I need a floor-standing gantry with a gripper that carries heavy castings and billets between pallets and machining fixtures. People do it now with hoists, and it's slow and hard on backs. Our automation team will build about 25 a year for the group's lines and look after them too, so the work has to suit an ordinary fabrication shop, and everything that needs adjusting must be easy to get at. Mid-range on cost: sound working parts, nothing for show.

Parts weigh up to 120 kg and have flat sides, 70 to 145 mm across the grip. I want a working area of at least 2.3 m across by 1.8 m deep, and it must grip anywhere from 50 to 800 mm above the floor. Speeds are 2 m/s sideways and front to back, and 1 m/s up and down. It should put a part back in the same place within half a millimetre either way. Some lines will want their own tools later, so the gripper has to come off at a standard ISO 9409-1-125-6-M10 joint.

You have 5 by 3.5 m of floor and 4 m of height, moving parts and control cabinet included. Keep the machine under 2.5 tonnes. Our floors can be 10 mm out over that area, and there's oil mist and swarf about. Supply is 400 V three-phase, with 9 kW for the motors, and 6 bar air. It will stand inside a fence. If power or air fails, the load must not drop and the grip must not open, and a fitter must be able to lock the vertical axis before working on its drive.

# The design

**What 120 kg becomes at each axis**

The part weighs 1,180 N. The vertical member, its rails and the gripper add an estimated 116 kg, so the lift carries 236 kg × 9.81 = 2,315 N. The carriage adds about 142 kg, so the bridge carries 378 kg, or 3.7 kN. With the bridge itself, about 750 kg moves front to back. The worst cases are the carriage at mid-bridge for sag, the carriage at one end for the rollers, and the jaws at their lowest for sway.

**A bridge on two runways**

A cantilever arm would leave one side open, but it would put 3.7 kN at the end of a 2.3 m reach, and the tip would sink by a different amount at every position. A bridge held at both ends is better. I use four columns, 4,000 by 2,700 mm apart, two runways and one bridge.

The bridge is a 140 × 140 × 8 mm S355 tube with a 9.5 mm plate welded to its front. Its second moment of area is about 14 million mm⁴, so at mid-span it sags 3,710 × 3,300³ / (48 × 210,000 × 14 million) = 0.9 mm. A 100 mm tube built the same way would sag about 2.8 mm. The mast hangs 267 mm in front of the bridge's centre and twists it with 236 × 9.81 × 0.267 = 620 N m. A closed tube holds the resulting movement at the jaws to about 0.6 mm. An open I-section would not.

The columns are 200 × 200 × 6 mm tubes with a brace across the machine. Hollow sections keep the mass within 2.5 t.

**A rigid mast, in aluminium**

A telescopic lift would save headroom, but it adds a second set of guides and their play. With 4 m available, a one-piece mast fits. It is a 120 × 120 × 12 mm tube in 6061, 1,770 mm long, weighing about 24 kg. The same section in steel adds 46 kg and brings the lift load to 2,770 N, above the drive's rated 2,730 N.

**Rollers on flat rails**

Profile rails dislike swarf. I use ground C45 flats, 50 × 15 mm, that overhang their beams by 22 mm. Each of the twelve blocks has three 40 mm track rollers: two pinch the rail and one runs on its edge. Eccentric collars take up the play. A greased felt at the outer end of each block wipes the rail. The rails stay open, without bellows.

Welded seats carry the steel beams' rails and are ground after welding and straightening. The runways are set to gauge with 3 mm shim packs and slots that allow 5 mm up or down. At the feet, hollow levelling screws can raise a base plate 28 mm.

**Racks and motors within 9 kW**

A belt's stretch changes with its length, so every axis has a module 3 rack and a 22-tooth pinion, which travels 207 mm a turn.

Driving one runway only would save a motor. But with the carriage at the far end, (378 kg × 3.0 m + 364 kg × 1.7 m) × 2.4 m/s² = 4.2 kN m would skew the bridge, and edge rollers about 0.5 m apart would see over 8 kN. Both sides are driven.

- Front to back: two 2 kW motors, 5:1. Each gives 6.4 × 5 × 0.94 / 0.033 = 910 N, so 1,820 N moves 750 kg at 2.4 m/s².
- Across: one 2 kW motor, 5:1. 910 N moves 378 kg at 2.4 m/s².
- Lift: one 3 kW motor, 10:1. 2,730 N rated against 2,315 N hanging. The gearbox's 140 N m limits the peak to 4,240 N.

At 3,000 rpm the axes reach 2.07 and 1.04 m/s. The gearboxes are right-angle hypoid units on slotted plates, which set the mesh.

**Stopping, holding and locking**

The lift needs 2,315 × 0.033 / 10 = 7.6 N m at its brake, which holds 16. Long steel flags start 700 mm before each horizontal buffer and 200 mm before each vertical one. Along them the safety controller holds the speed under a falling limit and closes the brakes if it is exceeded. The whole travel stays usable, but full speed is allowed only in the middle 600 mm front to back, 1,200 mm across and 460 mm vertically. For service, an M16 bolt goes through the carriage plate into one of four holes in the mast.

**A grip that survives lost air**

Each jaw has its own 100 mm bore cylinder: 7,854 mm² × 0.6 MPa = 4,710 N, rated at 4,240 N. Holding 120 kg at rest then needs a friction coefficient of 1,180 / (2 × 4,240) = 0.14. A 63 mm bore would need 0.35, too much to ask of oily parts. If the lift brake alone stops a descending load, it can pull with up to 16 × 10 / 0.033 = 4,850 N, twice the hanging weight, and the grip then needs up to 0.29. Hardened, serrated pads are there to bite through the oil. Pilot check valves trap the air when the supply fails. Two racks and a pinion keep the jaws centred. The pads open from 62 to 162 mm.

**Making 25 a year**

Tooling doesn't pay at this volume. Plates are laser-cut, brackets and cabinet sheets are also folded, and beams are sawn tube, welded. Milling is kept for solid stop blocks and for fits, such as the roller blocks, the mast's rail shoulders and the gripper edges that must stand square. Dowel holes in the steel rail seats are reamed through the hardened rails' own holes, so the two always match. The axes' racks and pinions, gearboxes, motors, rollers, cylinders and energy chains are bought.

**Cables and hoses**

Three chains with 100 × 38 mm inside carry fourteen lines to the bridge, seven to the carriage and two to the mast. One bus cable and one 8 mm air hose reach the head, where a valve block and an I/O module do the rest.

**Assembly and service**

The cabinet is set down first. Then the columns are levelled, and the runways are laid on jack screws, shimmed and bolted. Roller blocks go onto their rails before the end plates and the carriage plate are screwed to them. The carriage's eccentrics are set before its drives go on. The lift drive hides the two upper rollers that run on the bridge rail's edge, and eccentrics there would be out of reach, so these two have fixed studs in plain steel bushes. In service, the carriage's play on the bridge is taken up at the lower pair, whose collars move the rollers 1 mm up or down. The rails' edges are set 184 mm apart within 0.2 mm, the plate's dowel holes are held to 0.1 mm and each block to 0.1 mm from dowel to roller, and rollers and bushes add 0.1 mm: 0.2 + 0.1 + 2 × 0.1 + 0.1 = 0.6 mm at worst.

**Check against the brief**

Of the changes that this list calls for, one is still open, and the model below doesn't have it: a lift gearbox known to stand its own brake. It must be settled before release. The tests, the cost, the racks' and cabinet's protection from swarf and mist, and the question to you are open as well.

- 120 kg: met on drive ratings. Grip on oily parts is to be tested, up to the 0.29 that a stop on the lift brake alone needs; if they slip, the pads or the brake must change.
- Parts 70 to 145 mm: met, 62 to 162. Work longer than the head is held only by the jaws' lowest 20 mm. A 145 mm square steel billet of 120 kg is about 730 mm long, so it is held that way when it lies flat, and this grip is to be tested.
- Area 2.3 × 1.8 m: met, 2.6 × 2.0 m.
- Grip at 50 to 800 mm: met, with jaw tips from 33 to 893 mm. In one corner, 420 × 110 mm, they must stay above 283 mm to clear a foot. The area you asked for fits beside that corner.
- 2 and 1 m/s: met, in mid-travel only.
- Repeat within 0.5 mm: to be tested. The frame gives an estimated 1 mm for 3 kN sideways, so a part must be set down after the sway settles.
- Floor and height: met, about 4.5 × 3.15 m, or 4.9 m long with the spare mains cable coiled on the floor, and 3.6 m at the top of the lift chain.
- Under 2.5 t: met by estimate, about 2 t.
- Floor 10 mm out: met, 28 mm of lift at the feet.
- 400 V, 9 kW, 6 bar: met, with 2 + 2 + 2 + 3 = 9 kW of rated motor output and cylinders sized at 6 bar.
- ISO joint: met in its sizes, six M10 on 125 mm, an 80 mm pilot and one dowel. Changing tools is slow: the jaws' racks cover three of the six screws, so both jaw frames come out first. The dowel stands 33 mm out, so another tool needs a hole that deep or a shorter pin.
- Power or air failure, and locking: missed at the lift gearbox, not yet shown for the grip on oily parts in a brake stop, provided elsewhere. The bolt alone can't lock a mast whose drive dies between the four holes, so the carriage's upper edge and the adapter have swivel eyes for a 500 kg lever hoist, as 236 kg plus friction is too much for the 250 kg size. Its hooks sit 0.53 to 1.36 m apart, which suits one with 1.5 m of chain. It holds the mast there and, once 24 V from outside the dead drive has released the brake, brings it to a hole. The 24 V comes through a service lead with a spring-return button; hoist and lead are to go with each machine as loose tools, and aren't in the model. Test the brake and check valves on each machine. The lift brake at full torque can put 160 N m into the gearbox that the load hangs on, more if it grips above its rating, and 140 N m is that gearbox's limit for working peaks. The one fitted must have an emergency-stop rating above the most this brake can give, and both figures have to come from the makers; a bigger size would need more room between the chain brackets and may add mass to the carriage.
- Oil and swarf: wiper life on open rails is to be tested. The runways' racks lie open with their teeth up, and the cabinet's filter fan draws in the mist. Whether they need covers and closed cooling must be settled before release.
- Ordinary shop, 25 a year: no dies or moulds, but missed for the hardened rails and the seats, which need a surface grinder over 3 m long, and for the hobbed jaw gears. That work goes out. Is that acceptable to you?
- Easy adjustment: met. The two rollers that the lift drive hides have fixed studs, and the lower pair's 1 mm covers the 0.6 mm of tolerances.
- Mid-range cost: not costed.

design.py (build123d, millimetres) builds the pieces and their assembly, and ends with product, the parts list, where each made piece names the folder of its shop programs. Part 1 of 4:

FILE: design.py
"""Three-axis area gantry with a gripper head. Its X runs along the runways (y), its Y along the bridge (x), its Z up."""

import math
from collections import defaultdict
from contextlib import contextmanager
from itertools import pairwise

from build123d import *


UP, DOWN, RIGHT, LEFT, BACK, FRONT = (0, 0, 1), (0, 0, -1), (1, 0, 0), (-1, 0, 0), (0, 1, 0), (0, -1, 0)
BOTH = (-1, 1)
ON = (Align.CENTER, Align.CENTER, Align.MIN)
UNDER = (Align.CENTER, Align.CENTER, Align.MAX)
CLEAR = {4: 4.5, 5: 5.5, 6: 6.6, 8: 9, 10: 11, 12: 13.5, 16: 17.5}  # ISO 273, medium
SINK = 2.24  # ISO 10642 head over thread diameter
DOWEL_TIGHT = {8: 7.98, 10: 9.98}  # P7: grips an m6 dowel by 0.015 to 0.04
PLATE_BREAK, SHEET_BREAK = 0.5, 0.3  # chamfers on the cut edges that a hand meets
EDGE_STOCK = 1  # milled off the outlines of adapter cheeks, side plates and jaws, which must stand square on an edge


def frame(origin, z=UP, x=None):
    return Plane(origin, x_dir=x or (RIGHT if abs(Vector(z).X) < 0.5 else BACK), z_dir=z).location


def grid(xs, ys, zs):
    return [(x, y, z) for x in xs for y in ys for z in zs]


def pair(half, middle=0):
    return (middle - half, middle + half)


def row(count, pitch):
    return [(k - (count - 1) / 2) * pitch for k in range(count)]


def point(place, *at):
    return (place * Pos(*at)).position


def way(place, direction=UP):
    return point(place, *direction) - place.position


def station(place, value):
    """The x in a rail's or rack's frame that lies at this value of the machine's coordinate."""
    along = way(place, RIGHT)
    return value * sum(along) - place.position.dot(along)


def transfer(onto, places, pattern, z):
    """The hole pattern of mating pieces, on the face z of the frame that they are screwed to."""
    return [(round(p.X, 3), round(p.Y, 3), z) for at in places for p in (point(onto.inverse() * at, *q) for q in pattern)]


# Columns: x points outward from the column's centre on the floor
SPAN = 4000
DEPTH = 2700  # front to rear columns, like all walls of tubes
COLUMN, COLUMN_WALL, TUBE_R, COLUMN_TOP = 200, 6, 12, 1640
BASE_L, BASE_W, BASE_T, BASE_X, BASE_CLIP, BASE_TOP = 660, 400, 25, -165, 25, 55
STUDS = grid((-435, 115), pair(160), [BASE_TOP])
FOOT_JACKS = grid([-160], pair(160), [BASE_TOP])
ANCHORS, ANCHOR_WAY = grid((-340, 30), pair(150), [BASE_T]), 40  # countersunk M16 floor anchors, drilled and set through the base plate once the frame is aligned
LEVELLER_L, LEVELLER_HEAD = 70, 12
BRACE, BRACE_L, BRACE_ANGLE = 160, 560, 60
BRACE_X = -COLUMN / 2 - BRACE_L * math.cos(math.radians(BRACE_ANGLE))
HEAD_PLATE_X, HEAD_PLATE_W, HEAD_PLATE_T = (-185, 120), 340, 16
COLUMN_L = COLUMN_TOP - HEAD_PLATE_T - BASE_TOP
GUSSET_T, GUSSET_AT, GUSSET_OUT, SEAT_GUSSET_AT, SEAT_H = 8, 83, 110, 110, 190
SEAT_BOLT_Y, SEAT_BOLT_Z, SEAT_STUD_OUT = 145, 50, 42
SEAT_RISE, SHIM_T = 5, 3  # slots and shim packs set a runway 5 up or down and 3 in or out
HEAD_JACKS = grid([-160], pair(SEAT_BOLT_Y), [COLUMN_TOP])
COLUMN_AT = [Pos(side * SPAN / 2, y) * Rot(0, 0, 90 - 90 * side) for side in BOTH for y in pair(DEPTH / 2)]

# Rails: x along, the running edge at y = 0, the seat at z = 0. Racks: the back at y = 0
# On the steel beams a rail is clocked straight in its clearance holes, and the second rail and the rack parallel to it; then the seat is reamed through
# their dowel holes. The mast's rails lie against milled shoulders. Seats
RAIL_W, RAIL_T, OVERHANG, RAIL_SCREW, SCREW_PITCH = 50, 15, 22, 38, 100
SEAT_STOCK = 0.5  # ground off the welded seats, spacers and flanges once their beam is straightened
SEAT_T, SEAT_W, SHOULDER = 10 - SEAT_STOCK, 40, 2
M8_BORE, M8_SINK = 15, 9  # DIN 974 counterbore
RAIL_L = {"X": 3060, "Y": 3240, "Z": 1600}
RAIL_HOLES = {axis: grid(row(math.ceil(length / SCREW_PITCH), SCREW_PITCH), [-RAIL_SCREW], [0]) for axis, length in RAIL_L.items()}
RACK, RACK_SCREW, SPACER_T, SPACER_W = 29, 11, 25 - SEAT_STOCK, 20
RACK_HOLES = {axis: grid(row(28 if axis == "X" else len(spots), SCREW_PITCH), [RACK_SCREW], [0]) for axis, spots in RAIL_HOLES.items()}
RAIL_DOWELS = {"X": grid(row(6, 500), [-RAIL_SCREW], [0]), "Y": grid(row(6, 500), [-RAIL_SCREW], [0]), "Z": grid(row(3, 600), [-RAIL_SCREW], [0])}
RACK_DOWELS = {axis: grid(row(5, 600) if axis == "X" else [x for x, *_ in spots], [RACK_SCREW], [0]) for axis, spots in RAIL_DOWELS.items()}
MODULE, TEETH, PRESSURE, BACKLASH = 3, 22, 20, 0.06  # 207 mm a turn
TOOTH_PITCH = math.pi * MODULE
RACK_TEETH = {"X": 296, "Y": 344, "Z": 170}
RACK_L = {axis: count * TOOTH_PITCH for axis, count in RACK_TEETH.items()}
PINION_R, PINION_W = MODULE * TEETH / 2, 28
MESH = RACK - MODULE + PINION_R

# Roller blocks: x along the rail, y away from its edge, z through its thickness
ROLLER_D, ROLLER_W, ROLLER_HEAD, ROLLER_STUD, ROLLER_STUD_L = 40, 20, 21.2, 18, 36.8
BLOCK_L, BLOCK_FACE, BLOCK_BACK, BLOCK_HALF, BLOCK_STEP = 110, 2, 48, 52, 11
COLLAR_D, COLLAR_L, THROW = 22, 16, 1
NUT_SEAT, NUT_ROOM, BLOCK_TAP = 25, 39, 20
PINCH = grid([-23], [BLOCK_FACE], pair((RAIL_T + ROLLER_D) / 2))
EDGE_ROLLER = (33, ROLLER_D / 2, -ROLLER_HEAD / 2)
# place, way and throw of each roller: the eccentric on the side away from the beam sets the pinch, the other the edge.
# The first is turned by the socket in its threaded end, inside the spanner on its nut; the second by the socket in its head, with an open-ended spanner
# in the step under it. All are set before the drives go on. The lift drive hides the carriage's two upper edge rollers: these have fixed studs, in bushes
# that fill the collars' bores
ROLLERS = [(PINCH[0], FRONT, THROW), (PINCH[1], FRONT, 0), (EDGE_ROLLER, UP, THROW)]
ROLLER_BORES = [((x + throw, y, z), normal, COLLAR_D if throw else ROLLER_STUD) for (x, y, z), normal, throw in ROLLERS]  # H7
SPANNER_STEP = (ROLLER_BORES[2][0][0] - NUT_ROOM / 2, EDGE_ROLLER[2] - NUT_SEAT)  # its inner corner, x and z
BLOCK_SCREW_X, BLOCK_MIDDLE = (-47, 4), (BLOCK_FACE + BLOCK_BACK) / 2
BLOCK_FOOT_HOLES = grid(BLOCK_SCREW_X, pair(13, BLOCK_MIDDLE), [-BLOCK_HALF])
# A dowel, pressed into the carriage plate, takes the edge roller's thrust off the foot's screws
BLOCK_DOWEL, BLOCK_DOWEL_HOLE, PLATE_DOWEL_HOLE, PLATE_DOWEL_IN = [(BLOCK_SCREW_X[1], BLOCK_MIDDLE, -BLOCK_HALF)], 19, 15, 13
BLOCK_BACK_HOLES = grid(BLOCK_SCREW_X, [BLOCK_BACK], (-5, 40))
STUD_WAYS = (40, 22)  # through the end plates: for spanner and key on the eccentric, for the grease gun on the fixed stud
WIPER_T, WIPER_GAP, WIPER_R, FELT_T = 14, 2, 3, 10
WIPER_Y, WIPER_W, FELT_Y, FELT_W = (-20, 25), 44, (-17, 9), 32
FELT_SQUEEZE = 1  # on both faces and the edge of the rail; the felt is drawn unsqueezed
WIPER_HOLES, WIPER_PORT = grid(pair(13), [17], [WIPER_T]), (0, WIPER_Y[1], WIPER_T / 2)
ELBOW_MOUTH = (18.5, 0, 12)

# Drives: z = 0 on the carriage, the output along -z, the motor along +y
DRIVE_PLATE, DRIVE_T, SLOT_L, PINION_HOLE = 176, 15, 13, 76
DRIVE_SLOTS = grid(pair(70), pair(74), [DRIVE_T])
GEARBOX_HOLES = grid(pair(52), pair(52), [0])
GEARBOX, GEARBOX_PILOT, HYPOID_OFFSET = (132, 140, 110), 90, -14
OUTPUT_D, PINION_Z, KEY_W, KEY_H, KEY_L, KEY_TOP = 25, -35, 8, 7, 25, 15.8  # DIN 6885 B key 8 x 7
END_WASHER_D, END_WASHER_T = 36, 6
MOTOR_AT = frame((HYPOID_OFFSET, 150, DRIVE_T + GEARBOX[2] / 2), BACK, RIGHT)
MOTOR_FLANGE, MOTOR_FLANGE_T, MOTOR_PILOT, MOTOR_SHAFT = 130, 14, 110, 22  # servo flange 130, bolt circle 145
MOTOR_HOLES = grid(*[pair(145 / 2 * math.sqrt(0.5))] * 2, [MOTOR_FLANGE_T])
CLAMP_SCREW = (17, -6, -26)
MOTOR_KEY, MOTOR_KEY_TOP, MOTOR_KEYWAY_TOP = 6, 13.5, 13.8  # DIN 6885 key 6 x 6
MOTOR_L = {2: 195, 3: 245}  # by kW
PLUG_OUT, PLUG_BACK, PLUG_L, PLUG_APART = 91, 22, 45, 16

# Runways: x points outward from the tube's centre
RUNWAY, BEAM_WALL, RUNWAY_L, RUNWAY_X, RUNWAY_Z = 160, 10, 3080, 1820, 1752
BEAM_R = 1.5  # corner radius in walls, EN 10210; the seats bridge the corners, so no rail depends on it
RUNWAY_SOLE = -RUNWAY / 2
PAD_W, SIDE_PAD_H, SIDE_PAD_T, SOLE_PAD_T = 130, 150, 20, 15
SEAT_X = RUNWAY_X + RUNWAY / 2 + SIDE_PAD_T + SHIM_T - SPAN / 2
CAP_W, CAP_H, CAP_T, CAP_CLIP = 180, 166, 6, (28, 10)
CAP_HOLES = grid(pair(50), pair((RUNWAY - BEAM_WALL) / 2), [CAP_T])
STOP_LEG, STOP_T, STOP_H, STOP_Y = 90, 13, 75, 1430
STOP_HOLES = grid([STOP_T], (42, 74), pair(20))
STOP_BUFFERS = grid([74], [0], pair(19))
RUNWAY_AT = {side: Pos(side * RUNWAY_X, 0, RUNWAY_Z) * Rot(0, 0, 90 - 90 * side) for side in BOTH}
X_RAIL = frame((-RUNWAY / 2 - OVERHANG, 0, RUNWAY / 2 + SEAT_T), UP, BACK)
X_RACK = frame((-RUNWAY / 2 - SPACER_T, 0, -8), LEFT, FRONT)
X_STOPS = [frame((-RUNWAY / 2, end * STOP_Y, -8), (0, 0, -end), LEFT) for end in BOTH]
X_CAPS = [(frame((0, y, 0), FRONT, RIGHT), z, normal) for y, z, normal in ((-RUNWAY_L / 2, CAP_T, UP), (RUNWAY_L / 2 + CAP_T, 0, DOWN))]  # place, outer face, its normal

# Barred zone, kept by the safety controller: Z below -90 where X is under -280 and Y over 360, above the front right foot
TRAVEL = {"X": (-700, 1300), "Y": (-2130, 470), "Z": (-340, 520)}
# Both switches of an axis meet a flag this far before the buffer and stay on it. From there on the safety controller holds the speed under a ramp
# that ends at the buffer, and closes the brakes if it is over. From full speed, loaded, the brakes alone stop X and Y in 670 and Z in 190
TRIP = {"X": 700, "Y": 700, "Z": 200}

# Bridge and end carriages
BRIDGE, BRIDGE_WALL, BRIDGE_Y, BRIDGE_Z, PLATE_T = 140, 8, -395, 1752, 20
END_OUT = RUNWAY_X - RUNWAY / 2 - OVERHANG - BLOCK_BACK
END_IN = END_OUT - PLATE_T
END_Y, END_Z, END_HEEL, END_NOTCH = (-700, 100), (1640, 1935), 1700, 140
X_BLOCK_Y, X_DRIVE_Y = (-585, -22), -110
FLANGE_W, FLANGE_H, FLANGE_T = 230, 220, 15 - SEAT_STOCK  # ground square to the rail seats and to length
FLANGE_HOLES = [p for p in grid((-97, 0, 97), (-93, 0, 93), [FLANGE_T]) if p[0] or p[1]]
FLANGE_DOWELS = [(side * 48, side * 93, FLANGE_T) for side in BOTH]
BRIDGE_L = 2 * (END_IN - FLANGE_T)
MARK_X, MARK_Z, MARK_D = -618, 14, 20
BRIDGE_FACE = frame((0, BRIDGE_Y - BRIDGE / 2, BRIDGE_Z), FRONT, RIGHT)  # on the rail seats
END_AT = {side: frame((side * END_OUT, BRIDGE_Y, BRIDGE_Z), (-side, 0, 0), (0, -side, 0)) for side in BOTH}
GUARD_PATH, GUARD_T, GUARD_W = [(0, 140), (0, 0), (45, 0)], 4, 60
GUARD_HOLES = grid([28], pair(20), [GUARD_T])
GUARD_AT = {side: [frame((side * END_OUT, y, 1899), (side, 0, 0), (0, -end, 0)) for end, y in zip(BOTH, END_Y)] for side in BOTH}
END_DISTRIBUTOR_AT = {side: frame((side * END_IN, -450, 1898), (-side, 0, 0), BACK) for side in BOTH}
CLEAT_AT = [frame((x, BRIDGE_Y + BRIDGE / 2 + SEAT_T, BRIDGE_Z), BACK, UP) for x in row(5, 550)]

# Carriage and mast
GAP = RAIL_T / 2 + BLOCK_HALF
PLATE_REAR = BRIDGE_Y - BRIDGE / 2 - GAP
PLATE_FRONT = PLATE_REAR - PLATE_T
CARRIAGE_W, CARRIAGE_H, CARRIAGE_X, CARRIAGE_Z = 590, 530, 866, 1748
CARRIAGE_AT = frame((CARRIAGE_X, PLATE_REAR, CARRIAGE_Z), FRONT, RIGHT)
MAST, MAST_WALL, MAST_R, MAST_X, MAST_Z, Z_RAIL_MID = 120, 12, 3, 898, (810, 2580), 1755
MAST_L, MAST_WINDOW, MAST_WINDOW_AT = MAST_Z[1] - MAST_Z[0], (80, 22), (-35, -MAST / 2, 160)
MAST_Y = PLATE_FRONT - GAP + SHOULDER - MAST / 2
MAST_AT = Pos(MAST_X, MAST_Y, MAST_Z[0])
MAST_FACE = frame((MAST_X, PLATE_FRONT - GAP, Z_RAIL_MID), BACK, DOWN)
Y_BLOCK_X, Z_BLOCK_Z, Y_DRIVE_X, Z_DRIVE_Z = (656, 1061), (1547, 1951), 673, 1933
RAIL_AT = {
    "X": [RUNWAY_AT[side] * X_RAIL for side in BOTH],
    "Y": [BRIDGE_FACE * Rot(0, 0, turn) * Pos(0, BRIDGE / 2 + OVERHANG) for turn in (0, 180)],
    "Z": [MAST_FACE * Rot(0, 0, turn) * Pos(0, MAST / 2 + OVERHANG) for turn in (0, 180)],
}
RACK_ON_RAIL = Pos(0, RACK_SCREW - RAIL_SCREW, RAIL_T) * Rot(0, 0, 180)
RACK_AT = {"X left": RUNWAY_AT[-1] * X_RACK, "X right": RUNWAY_AT[1] * X_RACK, "Y": RAIL_AT["Y"][0] * RACK_ON_RAIL, "Z": RAIL_AT["Z"][0] * RACK_ON_RAIL}
X_LIFT, LIFT = RUNWAY_X - RUNWAY / 2 - SPACER_T - END_IN, GAP + PLATE_T - RAIL_T
# drive: place along its rack, carriage face above the rack's seat, way of the motor, turn of the slots, turn of the plugs, felt gear's place
DRIVES = {
    "X left": (X_DRIVE_Y, X_LIFT, BACK, 90, 90, X_DRIVE_Y - 100),
    "X right": (X_DRIVE_Y, X_LIFT, BACK, 90, 90, X_DRIVE_Y - 100),
    "Y": (Y_DRIVE_X, LIFT, UP, 0, 0, Y_DRIVE_X + 100),
    "Z": (Z_DRIVE_Z, LIFT, UP, 90, 90, Z_DRIVE_Z - 100),
}


def blocks_on(rail, places):
    """Two roller blocks on a rail, wipers outward: (hand, place)."""
    return [(hand, rail * Pos(s, 0, RAIL_T / 2) * Rot(0, 180, 0)) for hand, s in zip(BOTH, sorted(station(rail, p) for p in places))]


def handed(pattern, hand):
    return [(hand * x, y, z) for x, y, z in pattern]


def in_mesh(rack, place, lift):
    """A wheel on a rack, turned so that its teeth lie in the gaps."""
    s = station(rack, place)
    return rack * Pos(s, MESH, lift) * Rot(0, 0, -90 - math.degrees((s - TOOTH_PITCH / 2) / PINION_R))


BLOCKS = {axis: [b for rail in RAIL_AT[axis] for b in blocks_on(rail, places)] for axis, places in (("X", X_BLOCK_Y), ("Y", Y_BLOCK_X), ("Z", Z_BLOCK_Z))}
PINION_AT = {name: in_mesh(RACK_AT[name], *d[:2]) for name, d in DRIVES.items()}
FELT_AT = {name: in_mesh(RACK_AT[name], d[5], d[1] - PLATE_T) * Rot(180, 0, 0) for name, d in DRIVES.items()}
DRIVE_AT = {name: frame(at.position, way(at), tuple(Vector(DRIVES[name][2]).cross(way(at)))) for name, at in PINION_AT.items()}
DRIVE_PLATE_AT = {name: at * Rot(0, 0, DRIVES[name][3]) for name, at in DRIVE_AT.items()}

# Buffers, dogs, switches and flags: z = 0 on their seat; a buffer block or dog faces +x at x = 0
BUFFER_H, BUFFER_BLOCK_L, DOG_L, LUG_W, LUG_H, LUG_SCREW, LUG_BORE, LUG_SINK, BUFFER_Z = 30, 40, 30, 54, 50, 17, 14, 12, GAP / 2
Y_LANE, Z_LANE, Y_BUFFER_TIP, Z_BUFFER_TIP = 1742, MAST_X + 3, pair(1525), (2043, 1500)
SWITCH_MID, SWITCH_APART, X_SWITCH_Z, Y_SWITCH_Z = {"X": -232, "Y": 980, "Z": 1660}, 30, 1718, 1721
SWITCH_D, SWITCH_L, SWITCH_OUT = 12, 80, 52  # IEC 60947-5-2, M12 x 1: its thread sets the gap to the flag
FLAG_W, FLAG_T = 16, {"X": 16, "Y": 6, "Z": 4}
FLAG_L = {axis: trip + SWITCH_APART + BUFFER_H for axis, trip in TRIP.items()}
FLAG_RUN = {axis: [run + end * (BUFFER_H - TRIP[axis]) / 2 for end, run in zip(BOTH, TRAVEL[axis])] for axis in TRIP}  # travel to the middle of each flag
FLAG_HOLES = {axis: grid(row(3, length / 2 - 30), [0], [FLAG_T[axis]]) for axis, length in FLAG_L.items()}
BRIDGE_FRONT, MAST_REAR = BRIDGE_FACE.position.Y, MAST_FACE.position.Y + SHOULDER
BUFFER_BLOCK_AT = {
    "Y": [frame((tip + end * BUFFER_H, BRIDGE_FRONT, Y_LANE), FRONT, (-end, 0, 0)) for end, tip in zip(BOTH, Y_BUFFER_TIP)],
    "Z": [frame((Z_LANE, PLATE_FRONT, tip + end * BUFFER_H), FRONT, (0, 0, -end)) for end, tip in zip(BOTH, Z_BUFFER_TIP)],
}
DOG_AT = {
    "Y": [frame((tip - run, PLATE_REAR, Y_LANE), BACK, (end, 0, 0)) for end, tip, run in zip(BOTH, Y_BUFFER_TIP, TRAVEL["Y"])],
    "Z": [frame((Z_LANE, MAST_REAR, tip - run), BACK, (0, 0, end)) for end, tip, run in zip(BOTH, Z_BUFFER_TIP, TRAVEL["Z"])],
}
SWITCH_AT = {
    "X": [frame((-END_OUT, y, X_SWITCH_Z), LEFT, BACK) for y in pair(SWITCH_APART / 2, SWITCH_MID["X"])],
    "Y": [frame((x, PLATE_REAR, Y_SWITCH_Z), BACK, LEFT) for x in pair(SWITCH_APART / 2, SWITCH_MID["Y"])],
    "Z": [frame((Z_LANE, PLATE_FRONT, z), FRONT, DOWN) for z in pair(SWITCH_APART / 2, SWITCH_MID["Z"])],
}
FLAG_AT = {
    "X": [frame((RUNWAY / 2 - RUNWAY_X, SWITCH_MID["X"] + run, X_SWITCH_Z), RIGHT, BACK) for run in FLAG_RUN["X"]],
    "Y": [frame((SWITCH_MID["Y"] + run, BRIDGE_FRONT, Y_SWITCH_Z), FRONT, RIGHT) for run in FLAG_RUN["Y"]],
    "Z": [frame((Z_LANE, MAST_REAR, SWITCH_MID["Z"] - run), BACK, UP) for run in FLAG_RUN["Z"]],
}

# Before work on the lift drive an M16 bolt is screwed 22 further through the carriage plate, into one of the mast's holes; its nut locks it in or out
SECURING_AT = frame((Z_LANE, PLATE_FRONT, 1573), FRONT, DOWN)
SECURING_L, SECURING_SPOT, SECURING_BORE, SECURED_AT_Z = 50, (-15, 0, LUG_H), 16.5, (-100, 0, 100, 200)
SECURING_HOLES = grid([-38], pair(LUG_SCREW), [LUG_H])

# Fittings of the carriage
ADJUSTER = (50, 20, DRIVE_T)
ADJUSTER_AT = frame((700, PLATE_FRONT, 1635), FRONT, RIGHT)
ADJUSTER_HOLES = grid(pair(16), [0], [DRIVE_T])
SHELF, SHELF_AT = (98, 95, 20), Pos(515, PLATE_REAR, 1897)
SHELF_HOLES, LUBRICATOR_SPOT = grid((68, 88), [0], [10]), (35, 50, SHELF[2])
JUNCTION_AT, JUNCTION_T = frame((665, PLATE_REAR, 1945), BACK, LEFT), 5
JUNCTION_OUTLINE = [(0, 0), (80, 0), (80, 120), (145, 120), (145, 212), (125, 242), (0, 242)]
JUNCTION_HOLES, JUNCTION_BOX = grid([22], (15, 52), [JUNCTION_T]), Pos(80, 181, JUNCTION_T)
SIGN, SIGN_AT = (120, 78, 1), frame((1100, PLATE_FRONT, 1752), FRONT, RIGHT)
DISTRIBUTOR_AT = [frame((1072, PLATE_FRONT, 1869), FRONT, RIGHT), frame((860, PLATE_REAR, 1520), BACK, LEFT)]
BUMPER_SPOT = (-216, -CARRIAGE_H / 2, PLATE_T / 2)

# Energy chains: the fixed pin at the origin, x toward the bend, z toward the moving run
LINK, LINK_H, LINK_W, LINK_PIN, BEND_LINKS, LINK_FLOOR, END_LINK = 100, 50, 120, 16, 5, 26, 70
LINK_SWING = (-0.2, 39)
END_LINK_HOLES = grid([55], pair(30), [-20])
TRAY_T, TRAY_H, TRAY_LIP = 2, 96, 14
X_TRAY_AT, X_TRAY_W, X_TRAY_L = Pos(-2022, 0, 1856), 195, 1500
Y_TRAY_AT, Y_TRAY_W, Y_TRAY_L = frame((0, -285, 1865), UP, BACK), 170, 1610
TRAYS = {  # each is folded in two lengths
    "X": [("X front tray", X_TRAY_AT * Pos(0, -X_TRAY_L / 2)), ("X rear tray", X_TRAY_AT * Pos(0, X_TRAY_L / 2))],
    "Y": [("Y tray", Y_TRAY_AT * Rot(0, 0, turn) * Pos(0, -Y_TRAY_L / 2)) for turn in (0, 180)],
}
TRAY_SLOT, TRAY_SLOT_Y = (130, 60, 12), -860
# chain: place, links before the bend, links after it, the bodies at its ends
CHAINS = {
    "X": (frame(point(X_TRAY_AT, 0, 270, TRAY_T + LINK_FLOOR), UP, BACK), 5, 10, "frame", "bridge"),
    "Y": (frame(point(Y_TRAY_AT, 0, -208, TRAY_T + LINK_FLOOR), UP, RIGHT), 12, 3, "bridge", "carriage"),
    "Z": (frame((741, -410, 2260), FRONT, UP), 9, 4, "carriage", "mast"),
}


def headings(axis):
    _, before, after, *_ = CHAINS[axis]
    return [0] * before + [(k + 0.5) * 180 / BEND_LINKS for k in range(BEND_LINKS)] + [180] * after


def link_places(axis):
    """Each link at its first pin; the last place is the moving end."""
    at, places = CHAINS[axis][0], []
    for heading in [*headings(axis), 180]:
        places.append(at * Rot(0, -heading, 0))
        at = at * Pos(LINK * math.cos(math.radians(heading)), 0, LINK * math.sin(math.radians(heading)))
    return places


LINK_AT = {axis: link_places(axis) for axis in CHAINS}
CHAIN_END_AT = {axis: places[-1] * Rot(0 if axis == "Z" else 180, 0, 0) for axis, places in LINK_AT.items()}

# Folded brackets: the corners (x, z) of one face, the metal to the left of them; thickness; width along y
BEND_R = 1.5  # inside radius in thicknesses
TOW_T = 6
X_BRACKET = ([(5, -116), (5, -5), (220, -5)], 5, 80)
X_BRACKET_AT = [frame((-RUNWAY_X - RUNWAY / 2, y, X_TRAY_AT.position.Z), UP, LEFT) for y in row(4, 730)]
X_BRACKET_HOLES, X_TRAY_SCREWS = grid([5], [0], (-96, -56)), grid(pair(80, 122), [0], [0])
X_WEB = [(5, 0), (5, -110), (250, -85), (250, 0)]
Y_BRACKET = ([(-89, 0), (-46, 0), (-46, 38), (125, 38)], 5, 70)
Y_BRACKET_AT = [frame((x, BRIDGE_Y + BRIDGE / 2, BRIDGE_Z + BRIDGE / 2), UP, BACK) for x in row(4, 940)]
Y_BRACKET_HOLES, Y_TRAY_SCREWS = grid([-76], pair(20), [5]), grid(pair(71, 40), [0], [43])
ARM_AT, ARM_TOP = frame((-END_OUT, -380, 1856), FRONT, RIGHT), 152
ARM_OUTLINE = [(0, 14), (0, 79), (-190, ARM_TOP), (-455, ARM_TOP), (-455, 104), (-232, 104), (-204, 14)]
ARM_HOLES = grid([0], (29, 61), [PLATE_T / 2])
X_TOW_AT = frame((-1950, -345, ARM_AT.position.Z + ARM_TOP), UP, LEFT)
X_TOW_H = CHAIN_END_AT["X"].position.Z - LINK_FLOOR - X_TOW_AT.position.Z
X_TOW = ([(-75, 0), (TOW_T, 0), (TOW_T, X_TOW_H - TOW_T), (178, X_TOW_H - TOW_T)], TOW_T, 150)
X_TOW_HOLES, TIE_ROD = grid((-60, -30), [45], [TOW_T]), (163, 45, X_TOW_H)
Y_TOW_AT = frame((1032, PLATE_REAR, 1920), UP, BACK)
Y_TOW_H = CHAIN_END_AT["Y"].position.Z - LINK_FLOOR - Y_TOW_AT.position.Z
Y_TOW = ([(TOW_T, 0), (TOW_T, Y_TOW_H - TOW_T), (300, Y_TOW_H - TOW_T)], TOW_T, 80)
Y_TOW_HOLES = [(TOW_T, -20, 20), (TOW_T, -20, 75), (TOW_T, 22, 52)]
POST_AT = frame((CHAINS["Z"][0].position.X, PLATE_REAR, 1920), UP, BACK)
POST_BACK = CHAINS["Z"][0].position.Y + LINK_FLOOR + TOW_T - PLATE_REAR
POST = ([(TOW_T, 0), (TOW_T, 175), (POST_BACK, 175), (POST_BACK, 400)], TOW_T, 130)
POST_HOLES = grid([TOW_T], (-4, 45), (22, 72))
BACKING, BACKING_AT = (180, 400, 4), POST_AT * frame((POST_BACK, -39, 520), RIGHT, BACK)
BACKING_HOLES = grid((0, 78), (-180, -140), [BACKING[2]])
MAST_CAP_AT, MAST_CAP_T = Pos(MAST_X, MAST_Y, MAST_Z[1]), 6
MAST_CAP_OUTLINE = [(63, -60), (63, 60), (-63, 60), (-222, -25), (-222, -101), (-85, -101), (-60, -60)]
MAST_SLOT = (70, 70, 20)
MAST_CAP_HOLES = grid(pair((MAST - MAST_WALL) / 2), pair(40), [MAST_CAP_T])
Z_TOW_AT = frame((CHAINS["Z"][0].position.X, CHAIN_END_AT["Z"].position.Y - LINK_FLOOR - TOW_T, MAST_Z[1] + MAST_CAP_T), UP, BACK)
Z_TOW = ([(0, 310), (0, 0), (68, 0)], TOW_T, 130)
Z_TOW_HOLES = grid([50], (-48, 0, 48), [TOW_T])

# Adapter and tool flange, ISO 9409-1-125-6-M10
CHEEK_T, CHEEK_H, FOOT = 25, 120, (180, 160, 25)
CHEEK_AT = [MAST_AT * frame((side * MAST / 2, 0, 0), (side, 0, 0), (0, side, 0)) for side in BOTH]
CHEEK_HOLES, CHEEK_FOOT_HOLES = grid(pair(28), (50, 98), [CHEEK_T]), grid(pair(45), [0], [CHEEK_T / 2])
# A lever hoist between these eyes holds a mast that has stopped between its securing holes. Both cheeks are tapped, so that they stay alike
HOIST_EYE_SPOT = (-50, 74, CHEEK_T)
HOIST_EYE_AT = {"carriage": frame((1122, PLATE_FRONT, 1985), FRONT, DOWN), "mast": CHEEK_AT[1] * frame(HOIST_EYE_SPOT, UP, BACK)}
FOOT_AT = MAST_AT * Pos(0, 0, -FOOT[2])
TOOL_D, TOOL_T, TOOL_PILOT, TOOL_SPIGOT, TOOL_CIRCLE = 160, 23, 80, 5, 125
TOOL_SPIGOT_D = TOOL_PILOT - 0.1
TOOL_HOLES = [(TOOL_CIRCLE / 2 * math.cos(math.radians(a)), TOOL_CIRCLE / 2 * math.sin(math.radians(a)), 0) for a in range(30, 360, 60)]
TOOL_DOWEL = [(TOOL_CIRCLE / 2, 0, 0)]
ELBOW_AT = MAST_AT * frame((-20, -MAST / 2, 65), FRONT, LEFT)
CONDUIT_THREAD = 32  # M32 x 1.5
CONDUIT_LOOP, CONDUIT_BEND = [(595, -725, 800), (550, -610, 695), (505, -705, 605)], 90  # at the mast's lowest it passes over the front left foot

# Head: z = 0 under its top plate, in the middle between the side plates
JAW_MODULE, JAW_TEETH, JAW_BACKLASH = 2.5, 20, 0.1  # a pinion on the tool's axis and a rack on each jaw keep the jaws centred
JAW_PITCH, JAW_PINION_R = math.pi * JAW_MODULE, JAW_MODULE * JAW_TEETH / 2
TOP_L, TOP_W, TOP_T, TOP_X = 546, 380, 12, 3 * JAW_PITCH
HEAD_AT = FOOT_AT * Pos(-TOP_X, 0, -TOOL_T - TOP_T)
ROOM, SIDE_W, SIDE_H, SIDE_T, TIE, COVER_T, COVER_H = 470, 360, 335, 12, 16, 3, 357
SIDE_AT = {side: HEAD_AT * frame((side * ROOM / 2, 0, 0), (side, 0, 0), (0, side, 0)) for side in BOTH}
SIDE_TOP_HOLES = grid(row(4, 90), [0], [SIDE_T / 2])
TIE_Z = (-TIE / 2 - 4, TIE / 2 + 4 - SIDE_H)
TIE_HOLES = grid(pair((SIDE_W - TIE) / 2), TIE_Z, [SIDE_T])
COVERS = {"Front strip": (-47, 41, (-33, 27)), "Front cover": (121, 247, (137, 172, 207)), "Rear cover": (-247, 247, (-207, -33, 207))}
TIE_TAPS = sorted({x for _, _, xs in COVERS.values() for x in xs})
CYLINDER, CYLINDER_BORE, CYLINDER_L, CYLINDER_Z, ROD_D, ROD_OUT, STROKE = 113.5, 100, 117, -272, 25, 9, 50  # ISO 21287
CYLINDER_HOLES = grid(pair(44.5), pair(44.5), [0])
JAW_FACE = CYLINDER_L + ROD_OUT + STROKE + PLATE_T - ROOM / 2
GUIDE_L, GUIDE_Y, GUIDE_H, GUIDE_X = 440, 90, 30, JAW_FACE - 60  # profile rail 20
GUIDE_HOLES, RUNNER_HOLES = grid(row(8, 60), [0], [9]), grid(pair(25), pair(16), [GUIDE_H])
GUIDE_AT = [HEAD_AT * frame((0, y, 0), DOWN, RIGHT) for y in pair(GUIDE_Y)]
JAW_W, JAW_OUT, JAW_CLIP, SLIDE_L, SLIDE_T = 230, 20, (35, 42), 110, 15  # the jaws reach 20 below the covers
JAW_H = COVER_H + JAW_OUT - GUIDE_H - SLIDE_T
# Serrated pads, 62 to 162 apart; the gap between a jaw's two pads is a vee for round work
GRIP_PAD, GRIP_GAP, SERRATION_PITCH, SERRATION = (50, 170, 8), 60, 4, 1.5
SERRATIONS, GRIP_PAD_HOLES = row(41, SERRATION_PITCH), grid([0], pair(56), [GRIP_PAD[2]])
GRIP_PAD_ON = [Pos(x, GRIP_PAD[1] / 2 - JAW_H, PLATE_T) for x in pair((GRIP_GAP + GRIP_PAD[0]) / 2)]
SLIDE_ON = Pos(JAW_FACE - SLIDE_L / 2, 0, -GUIDE_H - SLIDE_T)
JAW_ON = frame((JAW_FACE - PLATE_T, 0, -GUIDE_H - SLIDE_T), RIGHT, BACK)
JAW_TOP_HOLES = grid((*pair(68), *pair(98)), [0], [PLATE_T / 2])
JAW_RACK_H, JAW_RACK_W, JAW_GAPS = 30, 16, [x - TOP_X for x in row(17, JAW_PITCH)]
JAW_RACK_ENDS = (JAW_GAPS[0] - JAW_PITCH / 2, SLIDE_L - JAW_FACE)
JAW_RACK_ON = Pos(0, JAW_PINION_R + JAW_RACK_H - JAW_MODULE, -GUIDE_H) * Rot(0, 0, 180)
JAW_RACK_HOLES, JAW_RACK_DOWELS = (grid(xs, [JAW_RACK_H / 2], [JAW_RACK_W]) for xs in ((78, 112), (56, 134)))
DOWEL_SLOT = (12, 10.04)  # the dowel next to the teeth places the rack; the other lies in this slot and only keeps it from turning
SLIDE_NOTCH, SLIDE_NOTCH_Y = 55, (-57, 22)  # for the pinion's washer and the other jaw's rack
JAW_BUSH, JAW_BUSH_OUT, JAW_PINION_W, END_PLAY = 20, 23, 15, 0.2
AXLE_AT = HEAD_AT * frame((TOP_X, 0, TOP_T - TOOL_SPIGOT), DOWN, RIGHT)
AXLE_FLANGE, AXLE_BOSS, AXLE_TAP, JOURNAL_D = 12, 34, 24, JAW_BUSH - 0.04
JOURNAL = pair((JAW_PINION_W + END_PLAY) / 2, TOP_T - TOOL_SPIGOT + GUIDE_H - JAW_RACK_W / 2)
AXLE_HOLES = grid(pair(20.5), pair(20.5), [AXLE_FLANGE])
WEB_T, WEB_OUTLINE = 8, [(JAW_FACE - back, z) for back, z in ((110, -31), (110, -48), (52, -120), (52, -170), (107, -190), (107, -315), (0, -315), (0, -31))]
WEB_SLIDE_HOLES, WEB_JAW_HOLES = [(JAW_FACE - back, -38.5) for back in (95, 60)], [(JAW_FACE - PLATE_T / 2, z) for z in (-90, -190, -295)]
CYLINDER_ON = frame((-ROOM / 2, 0, CYLINDER_Z), RIGHT, BACK)
JAW_AT = {"left jaw": HEAD_AT, "right jaw": HEAD_AT * Rot(0, 0, 180)}
INLET_AT = SIDE_AT[-1] * Pos(145, -58, SIDE_T)

# Cabinet: its door faces +x
CABINET_AT, CABINET_D, CABINET_W, CABINET_TOP, SKID = Pos(-2075, -580), 480, 660, 1400, (420, 60, 120, 8)
LID_T, SHELL_T, PANEL_T, STANDOFF = 3, 2, 6, 20
SHELL_H, SHELL_MID = CABINET_TOP - SKID[2] - 2 * LID_T, (CABINET_TOP + SKID[2]) / 2
SHELL_D, LIP, SILL_EAR, SEAL_W, SEAL_T, SEAL_SQUEEZE = 460, 28, 22, 15, 6, 2  # a collar round the opening presses into the door's foam
COLLAR = CABINET_D - SHELL_T - SEAL_T + SEAL_SQUEEZE - SHELL_D
SHELL_SIDE = [(CABINET_W / 2, 0), (CABINET_W / 2, SHELL_D), (CABINET_W / 2 - LIP, SHELL_D), (CABINET_W / 2 - LIP, SHELL_D + COLLAR)]
SHELL = ([*((-x, z) for x, z in SHELL_SIDE[::-1]), *SHELL_SIDE], SHELL_T, SHELL_H)
SILL = ([(0, COLLAR + SHELL_T), (0, 0), (-LIP, 0)], SHELL_T, CABINET_W - 2 * (LIP + SHELL_T))
SHELL_AT = CABINET_AT * frame((-CABINET_D / 2, 0, SHELL_MID), RIGHT, BACK)
DOOR, DOOR_RIM, DOOR_RELIEF, DOOR_SWING = (CABINET_W, SHELL_H + 2 * (LID_T + SHELL_T)), 18, 7, 120
DOOR_AT = CABINET_AT * frame((CABINET_D / 2, 0, SHELL_MID), LEFT, FRONT)
KNUCKLE, HINGE_T, HINGE_H, HINGE_PIN = 12, 5, 60, 6  # two hinges at the rear edge, two locks at the front edge
HINGE_AT = [CABINET_AT * Pos((CABINET_D + KNUCKLE) / 2, (CABINET_W + KNUCKLE) / 2, z) for z in pair(480, SHELL_MID)]
CASE_LEAF_HOLES, DOOR_LEAF_HOLES = grid([-52], [-KNUCKLE / 2], pair(17)), grid([-KNUCKLE / 2], (-66, -84), [0])
HINGE_BACKING, HINGE_BACKING_ON = (40, 100, 6), frame((-55, -KNUCKLE / 2 - SHELL_T, 0), FRONT)
LOCK_AT = [DOOR_AT * frame((270, y, 0), DOWN, RIGHT) for y in pair(400)]
PANEL_HOLES = grid(pair(265), pair(555), [0])
PANEL, PANEL_AT = (570, 1150, PANEL_T), SHELL_AT * Pos(0, 0, SHELL_T + STANDOFF)
SKID_Y, SKID_HOLES, EYES = 290, grid(pair(170), [0], [SKID[2]]), grid((-205, 185), pair(285), [LID_T])
ENTRY_ON = Pos(-60, TRAY_SLOT_Y - CABINET_AT.position.Y, LID_T)
STOP_BUTTON_ON, ISOLATOR_ON, MAINS_ON, GATE_ON, VALVE_ON, AIR_ON = (
    frame((-CABINET_W / 2, y, z), LEFT, BACK) for y, z in ((480, 160), (360, 160), (-570, 80), (-570, 170), (150, 180), (150, 90)))
ON_ROOF = {"Cable entry": ENTRY_ON, "Braking resistor": Pos(-180, -60, LID_T) * Rot(0, 0, 90)}
FAN_ON, OUTLET_ON = (frame((CABINET_W / 2, y, 330), RIGHT, BACK) for y in (-480, 520))
VENT, VENT_T, VENT_BORE = 150, 10, 116
VENT_HOLES = grid(pair(65), pair(65), [VENT_T])

MAINS_PLUG_D = 72
MAINS_PLUG_AT = frame((-2330, -1370, MAINS_PLUG_D / 2), LEFT)

# M6 earth points, each on a toothed washer
TOOTHED_T = 0.7
EARTH_AT = {
    "panel": PANEL_AT * Pos(-200, -480, PANEL_T), "shell": SHELL_AT * frame((SHELL_T - CABINET_W / 2, -420, 300), RIGHT, BACK), "door": DOOR_AT * Pos(-220, -540, SHELL_T),
    "runway": frame((-RUNWAY_X - RUNWAY / 2, TRAY_SLOT_Y, 1720), LEFT, DOWN), "bridge": frame((-END_IN, -250, 1835), RIGHT, UP), "carriage": frame((1100, PLATE_REAR, 1960), BACK, UP),
}

# Bought units: length, width, height, sockets on top. Each is a block with a screw lug at each end
LUG, LUG_T, SOCKET_PITCH = 14, 3, 17
UNITS = {
    "Grease distributor": (36, 38, 18, ()), "Cable entry": (150, 40, 16, ()), "Cable cleat": (32, 20, 17, ()),
    "Junction box": (95, 105, 55, ("bus out", "bus in")),
    "Valve block": (108, 30, 50, ("air", "left close", "left open", "right close", "right open", "coils")),
    "IO module": (130, 30, 26, ("part", "valve", "pressure", "jaws", "bus")),
    "Pressure switch": (34, 30, 120, ("signal", "air")), "Part sensor": (30, 20, 40, ("signal",)), "Jaw sensor": (30, 20, 40, ("signal",)),
    "Servo drive": (230, 90, 190, ("mains", "DC link", "resistor", "24 V", "bus", "STO", "brake 24 V", "encoder", "motor")),
    "Motion controller": (120, 140, 90, ("field", "output 24 V", "24 V", "safety", "drives")),
    "Safety controller": (110, 90, 115, ("24 V", "relays", "gate", "dump valve", "contactors", "motion", "button", "STO", "resistor", "switches")),
    "Safety relay": (100, 23, 110, ("in", "coil", "out")), "Contactor": (85, 45, 95, ("in", "coil", "out")),
    "Power supply": (125, 60, 120, ("in", "24 V")), "Breaker": (90, 54, 75, ("out", "in")), "Line filter": (220, 60, 85, ("in", "out")),
    "Braking resistor": (300, 100, 90, ("power", "thermal switch")), "Terminal row": (60, 260, 50, ("in", "out")),
    "Air service unit": (180, 60, 70, ("in", "dump valve", "out")),
}
CABLE_WAYS = {"Cable entry": (136, 24, 16), "Cable cleat": (22, 20, 13)}
PANEL_UNITS = {  # places on the mounting panel
    "Servo drive": [(x, 300) for x in row(4, 120)], "Motion controller": [(-190, 20)], "Safety controller": [(-70, 20)], "Power supply": [(10, 20)],
    "Contactor": [(100, 20), (160, 20)], "Breaker": [(235, 20)], "Line filter": [(200, -260)], "Safety relay": [(-90, -200), (-130, -200)], "Terminal row": [(0, -480)],
}
PANEL_UNIT_AT = {name: [PANEL_AT * Pos(x, y, PANEL_T) * Rot(0, 0, 90) for x, y in spots] for name, spots in PANEL_UNITS.items()}
HEAD_UNIT_AT = {
    "Valve block": HEAD_AT * frame((75, -147, 0), DOWN, RIGHT), "Pressure switch": HEAD_AT * frame((-108, -147, 0), DOWN, RIGHT),
    "Part sensor": HEAD_AT * frame((-20, 66, 0), DOWN, RIGHT), "IO module": HEAD_AT * frame((-ROOM / 2, -147, -215), RIGHT, UP),
    "Jaw sensor": HEAD_AT * frame((-222, 38, 0), DOWN, BACK),  # it measures to the end of the left rack
}


def lug_holes(name):
    return grid(pair((UNITS[name][0] + LUG) / 2), [0], [LUG_T])


def sockets(name):
    length, width, height, names = UNITS[name]
    rows = math.ceil(len(names) * SOCKET_PITCH / length)
    each = len(names) // rows
    return dict(zip(names, grid(row(each, length / each), row(rows, width / rows), [height + 8])))


def dog_holes(length):
    return grid([-length / 2], pair(LUG_SCREW), [LUG_H])


# ---------------------------------------------------------------- features


def holes(spots, normal, d, depth, sink=0):
    """Holes into the face with this outward normal, countersunk at 90 degrees to the diameter sink."""
    with Locations(*[frame(spot, normal) for spot in spots]):
        Cylinder(d / 2, depth, align=UNDER, mode=Mode.SUBTRACT)
        if sink:
            Cone(d / 2, sink / 2, (sink - d) / 2, align=UNDER, mode=Mode.SUBTRACT)


def sunk(spots, normal, thread, depth):
    holes(spots, normal, CLEAR[thread], depth, SINK * thread)


def counterbored(pattern, top):
    """Holes for M8 cap screws, from the face z = top down to z = 0."""
    holes(level(pattern, top), UP, CLEAR[8], top)
    holes(level(pattern, top), UP, M8_BORE, M8_SINK)


def seen(own, places, pattern):
    """The holes of mating pieces in the frame of the piece that takes their screws."""
    return [tuple(round(v, 3) for v in point(own.inverse() * at, *spot)) for at in places for spot in pattern]


def earth_hole(own, name, d, depth):
    at = own.inverse() * EARTH_AT[name]
    holes([at.position], way(at), d, depth)


def level(pattern, z):
    return [(x, y, z) for x, y, *_ in pattern]


def blank(outline, thickness, radius=0):
    with BuildSketch(mode=Mode.PRIVATE) as sketch:
        Polygon(*outline, align=None)
        if radius:
            fillet(sketch.vertices(), radius)
    extrude(sketch.sketch, thickness, dir=UP)


def oblong(xs, ys):
    return [(xs[0], ys[0]), (xs[1], ys[0]), (xs[1], ys[1]), (xs[0], ys[1])]


def slab(length, width, thickness, radius=3):
    blank(oblong(pair(length / 2), pair(width / 2)), thickness, radius)


def break_edges(plate):
    """Chamfers a blank's outline on both faces."""
    chamfer(plate.faces().filter_by(Plane.XY).edges(), PLATE_BREAK)


def tube(plane, width, height, wall, radius, length):
    with BuildSketch(plane, mode=Mode.PRIVATE) as section:
        RectangleRounded(width, height, radius)
        if radius > wall:
            RectangleRounded(width - 2 * wall, height - 2 * wall, radius - wall, mode=Mode.SUBTRACT)
        else:
            Rectangle(width - 2 * wall, height - 2 * wall, mode=Mode.SUBTRACT)
    extrude(section.sketch, length)


def folded(path, thickness, width, plane=Plane.XZ):
    """A strip folded at the corners of its path."""
    corners = [Vector(*p) for p in path]
    lefts = [(b - a).normalized().rotate(Axis.Z, 90) for a, b in pairwise(corners)]
    shifts = [lefts[0], *(a + b for a, b in pairwise(lefts)), lefts[-1]]
    others = [p + shift * thickness for p, shift in zip(corners, shifts)]
    with BuildSketch(plane, mode=Mode.PRIVATE) as section:
        Polygon(*corners, *others[::-1], align=None)
        for k, (a, b) in enumerate(pairwise(lefts), 1):
            inner, outer = (others[k], corners[k]) if a.cross(b).Z > 0 else (corners[k], others[k])
            fillet(section.vertices().sort_by_distance(inner)[0], BEND_R * thickness)
            fillet(section.vertices().sort_by_distance(outer)[0], (BEND_R + 1) * thickness)
    extrude(section.sketch, width / 2, both=True)


def turned(profile, mode=Mode.ADD, at=Location()):
    """A body of revolution from corners (radius, z)."""
    with BuildSketch(Plane.XZ, mode=Mode.PRIVATE) as section:
        Polygon(*profile, align=None)
    revolve(at * section.sketch, Axis(at.position, way(at)), mode=mode)


def steps(start, *lengths):
    """The profile of a shaft from z = start: (diameter, up to z) for each step."""
    profile = [(0, start)]
    for d, z in lengths:
        profile += [(d / 2, profile[-1][1]), (d / 2, z)]
    return profile + [(0, profile[-1][1])]


def hexagon(flats, z, height, mode=Mode.ADD):
    with BuildSketch(Plane.XY.offset(z), mode=Mode.PRIVATE) as section:
        RegularPolygon(flats / 2, 6, major_radius=False)
    extrude(section.sketch, height, mode=mode)


def teeth(z, width, backlash, module=MODULE, count=TEETH):
    """An involute spur wheel with a tooth on +x."""
    pitch_r = module * count / 2
    base, root, tip = pitch_r * math.cos(math.radians(PRESSURE)), pitch_r - 1.25 * module, pitch_r + module
    involute = lambda r: math.tan(math.acos(base / r)) - math.acos(base / r)
    half = lambda r: (math.pi * module / 2 - backlash) / (2 * pitch_r) + involute(pitch_r) - involute(max(r, base))
    flank = lambda k, side, r: (r * math.cos(a := 2 * math.pi * k / count + side * half(r)), r * math.sin(a))
    with BuildSketch(Plane.XY.offset(z), mode=Mode.PRIVATE) as section:
        with BuildLine():
            for k in range(count):
                for side in BOTH:
                    Line(flank(k, side, root), flank(k, side, base))
                    for low, high in ((base, pitch_r), (pitch_r, tip)):
                        ThreePointArc(*(flank(k, side, r) for r in (low, (low + high) / 2, high)))
                Line(flank(k, -1, tip), flank(k, 1, tip))
                Line(flank(k, 1, root), flank(k + 1, -1, root))
        make_face()
    extrude(section.sketch, width, dir=UP)


def toothed_bar(ends, gaps, module, height, width):
    """A rack along x with its back at y = 0, and a gap at each of these x."""
    pitch, slope = math.pi * module, math.tan(math.radians(PRESSURE))
    mouth, floor, root = pitch / 4 + module * slope, pitch / 4 - 1.25 * module * slope, height - 2.25 * module
    flanks = [p for x in sorted(gaps, reverse=True) for p in ((x + mouth, height), (x + floor, root), (x - floor, root), (x - mouth, height))]
    blank([(ends[0], 0), (ends[1], 0), (ends[1], height), *flanks, (ends[0], height)], width)  # the cutter rounds the roots


# ---------------------------------------------------------------- columns


def foot_plate(inset):
    with BuildSketch(mode=Mode.PRIVATE) as sketch:
        with Locations((BASE_X, 0)):
            Rectangle(BASE_L - 2 * inset, BASE_W - 2 * inset)
        chamfer(sketch.vertices(), BASE_CLIP)
    extrude(sketch.sketch, BASE_T)


def make_floor_pad():
    with BuildPart() as pad:
        foot_plate(5)
        holes(level(STUDS, BASE_T), UP, 16, BASE_T)
        sunk(ANCHORS, UP, 16, BASE_T)
    return pad.part

def make_base_plate():
    with BuildPart() as plate:
        foot_plate(0)
        break_edges(plate)
        holes(level(STUDS, BASE_T), UP, 24, BASE_T)  # M24 x 1.5 levelling screws
        holes(level(FOOT_JACKS, BASE_T), UP, 20, BASE_T)
        holes([(0, 0, BASE_T), (BRACE_X, 0, BASE_T)], UP, 40, BASE_T)  # vents of column and brace
        holes(ANCHORS, UP, ANCHOR_WAY, BASE_T)
    return plate.part


def make_column():
    with BuildPart() as column:
        tube(Plane.XY, COLUMN, COLUMN, COLUMN_WALL, TUBE_R, COLUMN_L)
    return column.part


def make_brace():
    sin, cos = math.sin(math.radians(BRACE_ANGLE)), math.cos(math.radians(BRACE_ANGLE))
    with BuildPart() as brace:
        tube(Plane.YZ.offset(-BRACE), BRACE, BRACE, COLUMN_WALL, TUBE_R, BRACE_L + 2 * BRACE)
        split(bisect_by=Plane((0, 0, 0), z_dir=(sin, cos, 0)), keep=Keep.TOP)
        split(bisect_by=Plane((BRACE_L, 0, 0), z_dir=(cos, -sin, 0)), keep=Keep.BOTTOM)
    return brace.part


def make_head_plate():
    inner, outer = HEAD_PLATE_X
    edge = [(inner, HEAD_PLATE_W / 2), *((x, COLUMN / 2 + GUSSET_OUT + 2) for x in (-COLUMN / 2, outer))]
    with BuildPart() as plate:
        blank([*((x, -y) for x, y in edge), *edge[::-1]], HEAD_PLATE_T, 5)
        break_edges(plate)
        holes(level(HEAD_JACKS, HEAD_PLATE_T), UP, 16, HEAD_PLATE_T)
    return plate.part


def gusset(out, along, nose=8):
    with BuildPart() as plate:
        blank([(0, 0), (out, 0), (out, nose), (nose, along), (0, along)], GUSSET_T)
    return plate.part


def make_long_gusset():
    return gusset(GUSSET_OUT, 175)


def make_short_gusset():
    return gusset(70, 110)


def make_seat_gusset():
    return gusset(175, 178)


def make_beam_seat():
    with BuildPart() as plate:
        blank(oblong(pair(HEAD_PLATE_W / 2), (0, SEAT_H)), HEAD_PLATE_T)
        with BuildSketch():
            with Locations(*grid(pair(SEAT_BOLT_Y), pair(SEAT_BOLT_Z, RUNWAY_Z - COLUMN_TOP), [0])):
                SlotCenterToCenter(2 * SEAT_RISE, CLEAR[16], rotation=90)
        extrude(amount=HEAD_PLATE_T, mode=Mode.SUBTRACT)
    return plate.part


def make_seat_shim():
    with BuildPart() as shim:  # a pack of leaves that drop in over the studs, drawn as one
        slab(HEAD_PLATE_W, SIDE_PAD_H, SHIM_T)
        with BuildSketch():
            with Locations(*grid(pair(SEAT_BOLT_Y), [SEAT_BOLT_Z - SIDE_PAD_H / 2], [0])):
                SlotCenterToCenter(SIDE_PAD_H, CLEAR[16], rotation=90)
        extrude(amount=SHIM_T, mode=Mode.SUBTRACT)
    return shim.part


# ---------------------------------------------------------------- runways, rails and racks


def seat_holes(own, rails, axis, z, depth):
    """For the rails' screws and dowels: they go in one through the seat and the tube's wall."""
    for pattern, d in ((RAIL_HOLES, 8), (RAIL_DOWELS, DOWEL_TIGHT[8])):
        holes(transfer(own, rails, pattern[axis], z), UP, d, depth)


def runway(side):
    own, origin = RUNWAY_AT[side], Location()
    with BuildPart() as beam:
        tube(Plane((0, RUNWAY_L / 2, 0), x_dir=RIGHT, z_dir=FRONT), RUNWAY, RUNWAY, BEAM_WALL, BEAM_R * BEAM_WALL, RUNWAY_L)
        seat_holes(origin, [X_RAIL], "X", RUNWAY / 2, BEAM_R * BEAM_WALL)
        holes(seen(origin, X_STOPS, [(0, y, z) for _, y, z in STOP_HOLES]), LEFT, 8, BEAM_WALL)
        for cap, face, normal in X_CAPS:
            holes(seen(origin, [cap], level(CAP_HOLES, CAP_T - face)), way(cap, normal), 4, 16)
        if side < 0:
            holes(seen(own, FLAG_AT["X"], level(FLAG_HOLES["X"], 0)), LEFT, 5, BEAM_WALL)
            holes(seen(own, X_BRACKET_AT, [(0, y, z) for _, y, z in X_BRACKET_HOLES]), RIGHT, 8, BEAM_WALL)
            earth_hole(own, "runway", 6, BEAM_WALL)
    return beam.part


def make_left_runway():
    return runway(-1)


def make_right_runway():
    return runway(1)


def make_side_pad():
    with BuildPart() as pad:
        slab(HEAD_PLATE_W, SIDE_PAD_H, SIDE_PAD_T)
        holes(grid(pair(SEAT_BOLT_Y), pair(SEAT_BOLT_Z), [SIDE_PAD_T]), UP, 16, SIDE_PAD_T)
    return pad.part


def make_sole_pad():
    with BuildPart() as pad:
        slab(PAD_W, HEAD_PLATE_W, SOLE_PAD_T)
    return pad.part


def make_runway_cap():
    x, y = CAP_W / 2, CAP_H / 2
    with BuildPart() as cap:
        blank([(-x, -y), (x, -y), (x, y - CAP_CLIP[1]), (x - CAP_CLIP[0], y), (-x, y)], CAP_T, 6)
        holes(CAP_HOLES, UP, CLEAR[4], CAP_T)
    return cap.part


def make_stop_angle():
    with BuildPart() as angle:
        with BuildSketch():
            Polygon((0, 0), (STOP_LEG, 0), (STOP_LEG, STOP_T), (STOP_T, STOP_T), (STOP_T, STOP_LEG), (0, STOP_LEG), align=None)
        extrude(amount=STOP_H / 2, both=True)
        holes(STOP_HOLES, RIGHT, CLEAR[8], STOP_T)
        holes(STOP_BUFFERS, FRONT, CLEAR[8], STOP_T)
    return angle.part


def make_rail_seat():
    with BuildPart() as bar:  # flush with the tube's side: the screws carry 0.8 of a roller's load
        with Locations((0, -OVERHANG)):
            Box(RAIL_L["X"], SEAT_W, SEAT_T, align=(Align.CENTER, Align.MAX, Align.MAX))
        seat_holes(X_RAIL, [X_RAIL], "X", 0, SEAT_T)
    return bar.part


def rail(axis, flush=False):
    with BuildPart() as bar:  # hardened all round so that it stays straight, and dressed under the press before it is ground
        Box(RAIL_L[axis], RAIL_W, RAIL_T, align=(Align.CENTER, Align.MAX, Align.MIN))
        if flush:
            counterbored(RAIL_HOLES[axis], RAIL_T)
        else:
            holes(RAIL_HOLES[axis], DOWN, CLEAR[8], RAIL_T)
            holes(level(RAIL_DOWELS[axis], RAIL_T), UP, 8, RAIL_T, 9)
    return bar.part


def make_x_rail():
    return rail("X")


def make_y_rail():
    return rail("Y")


def make_y_rack_rail():
    return make_y_rail()


def make_z_rail():
    return rail("Z", flush=True)  # the pinion passes over its screws


def make_z_rack_rail():
    return rail("Z")


def rack(axis):
    with BuildPart() as bar:  # stock lengths, butted with a toothed gauge, are drawn as one
        toothed_bar(pair(RACK_L[axis] / 2), row(RACK_TEETH[axis], TOOTH_PITCH), MODULE, RACK, RACK)
        counterbored(RACK_HOLES[axis], RACK)
        holes(RACK_DOWELS[axis], DOWN, 8, RACK)
    return bar.part


def make_x_rack():
    return rack("X")


def make_y_rack():
    return rack("Y")


def make_z_rack():
    return rack("Z")


def make_rack_spacer():
    with BuildPart() as bar:  # welded on, and ground in one set-up with the rail's seat
        with Locations((0, RACK_SCREW)):
            Box(RACK_L["X"], SPACER_W, SPACER_T, align=UNDER)
        holes(RACK_HOLES["X"], UP, 8, BLOCK_TAP)
        holes(RACK_DOWELS["X"], UP, DOWEL_TIGHT[8], BLOCK_TAP)
    return bar.part


# ---------------------------------------------------------------- roller blocks and drives


def roller_block(hand):
    shelf, (wall, seat) = EDGE_ROLLER[2], SPANNER_STEP
    with BuildPart() as block:
        with BuildSketch(Plane.XZ.offset(-BLOCK_BACK)):
            Rectangle(BLOCK_L, 2 * BLOCK_HALF)
            with Locations((hand * (BLOCK_STEP + BLOCK_L / 2), shelf + BLOCK_HALF), (hand * (wall + BLOCK_L / 2), seat - BLOCK_HALF)):
                Rectangle(BLOCK_L, 2 * BLOCK_HALF, mode=Mode.SUBTRACT)
        extrude(amount=BLOCK_BACK - BLOCK_FACE)
        for spot, normal, d in ROLLER_BORES:
            holes(handed([spot], hand), normal, d, NUT_SEAT, d + 1)
        holes([(hand * u, BLOCK_BACK, w) for (u, _, w), *_ in ROLLER_BORES[:2]], BACK, NUT_ROOM, BLOCK_BACK - BLOCK_FACE - NUT_SEAT)
        holes(handed(BLOCK_DOWEL, hand), DOWN, 10, BLOCK_DOWEL_HOLE, 11)
        holes(handed(BLOCK_FOOT_HOLES, hand), DOWN, 8, BLOCK_TAP)
        holes(handed(BLOCK_BACK_HOLES, hand), BACK, 8, BLOCK_TAP)
        holes([(-hand * BLOCK_L / 2, v, w) for w, v, _ in WIPER_HOLES], (-hand, 0, 0), 5, 14)
    return block.part


def make_left_roller_block():
    return roller_block(1)


def make_right_roller_block():
    return roller_block(-1)


def make_roller_bush():
    with BuildPart() as bush:  # held between the roller's flange and its nut
        turned(oblong((ROLLER_STUD / 2, COLLAR_D / 2), (1 - NUT_SEAT, 0)))
    return bush.part
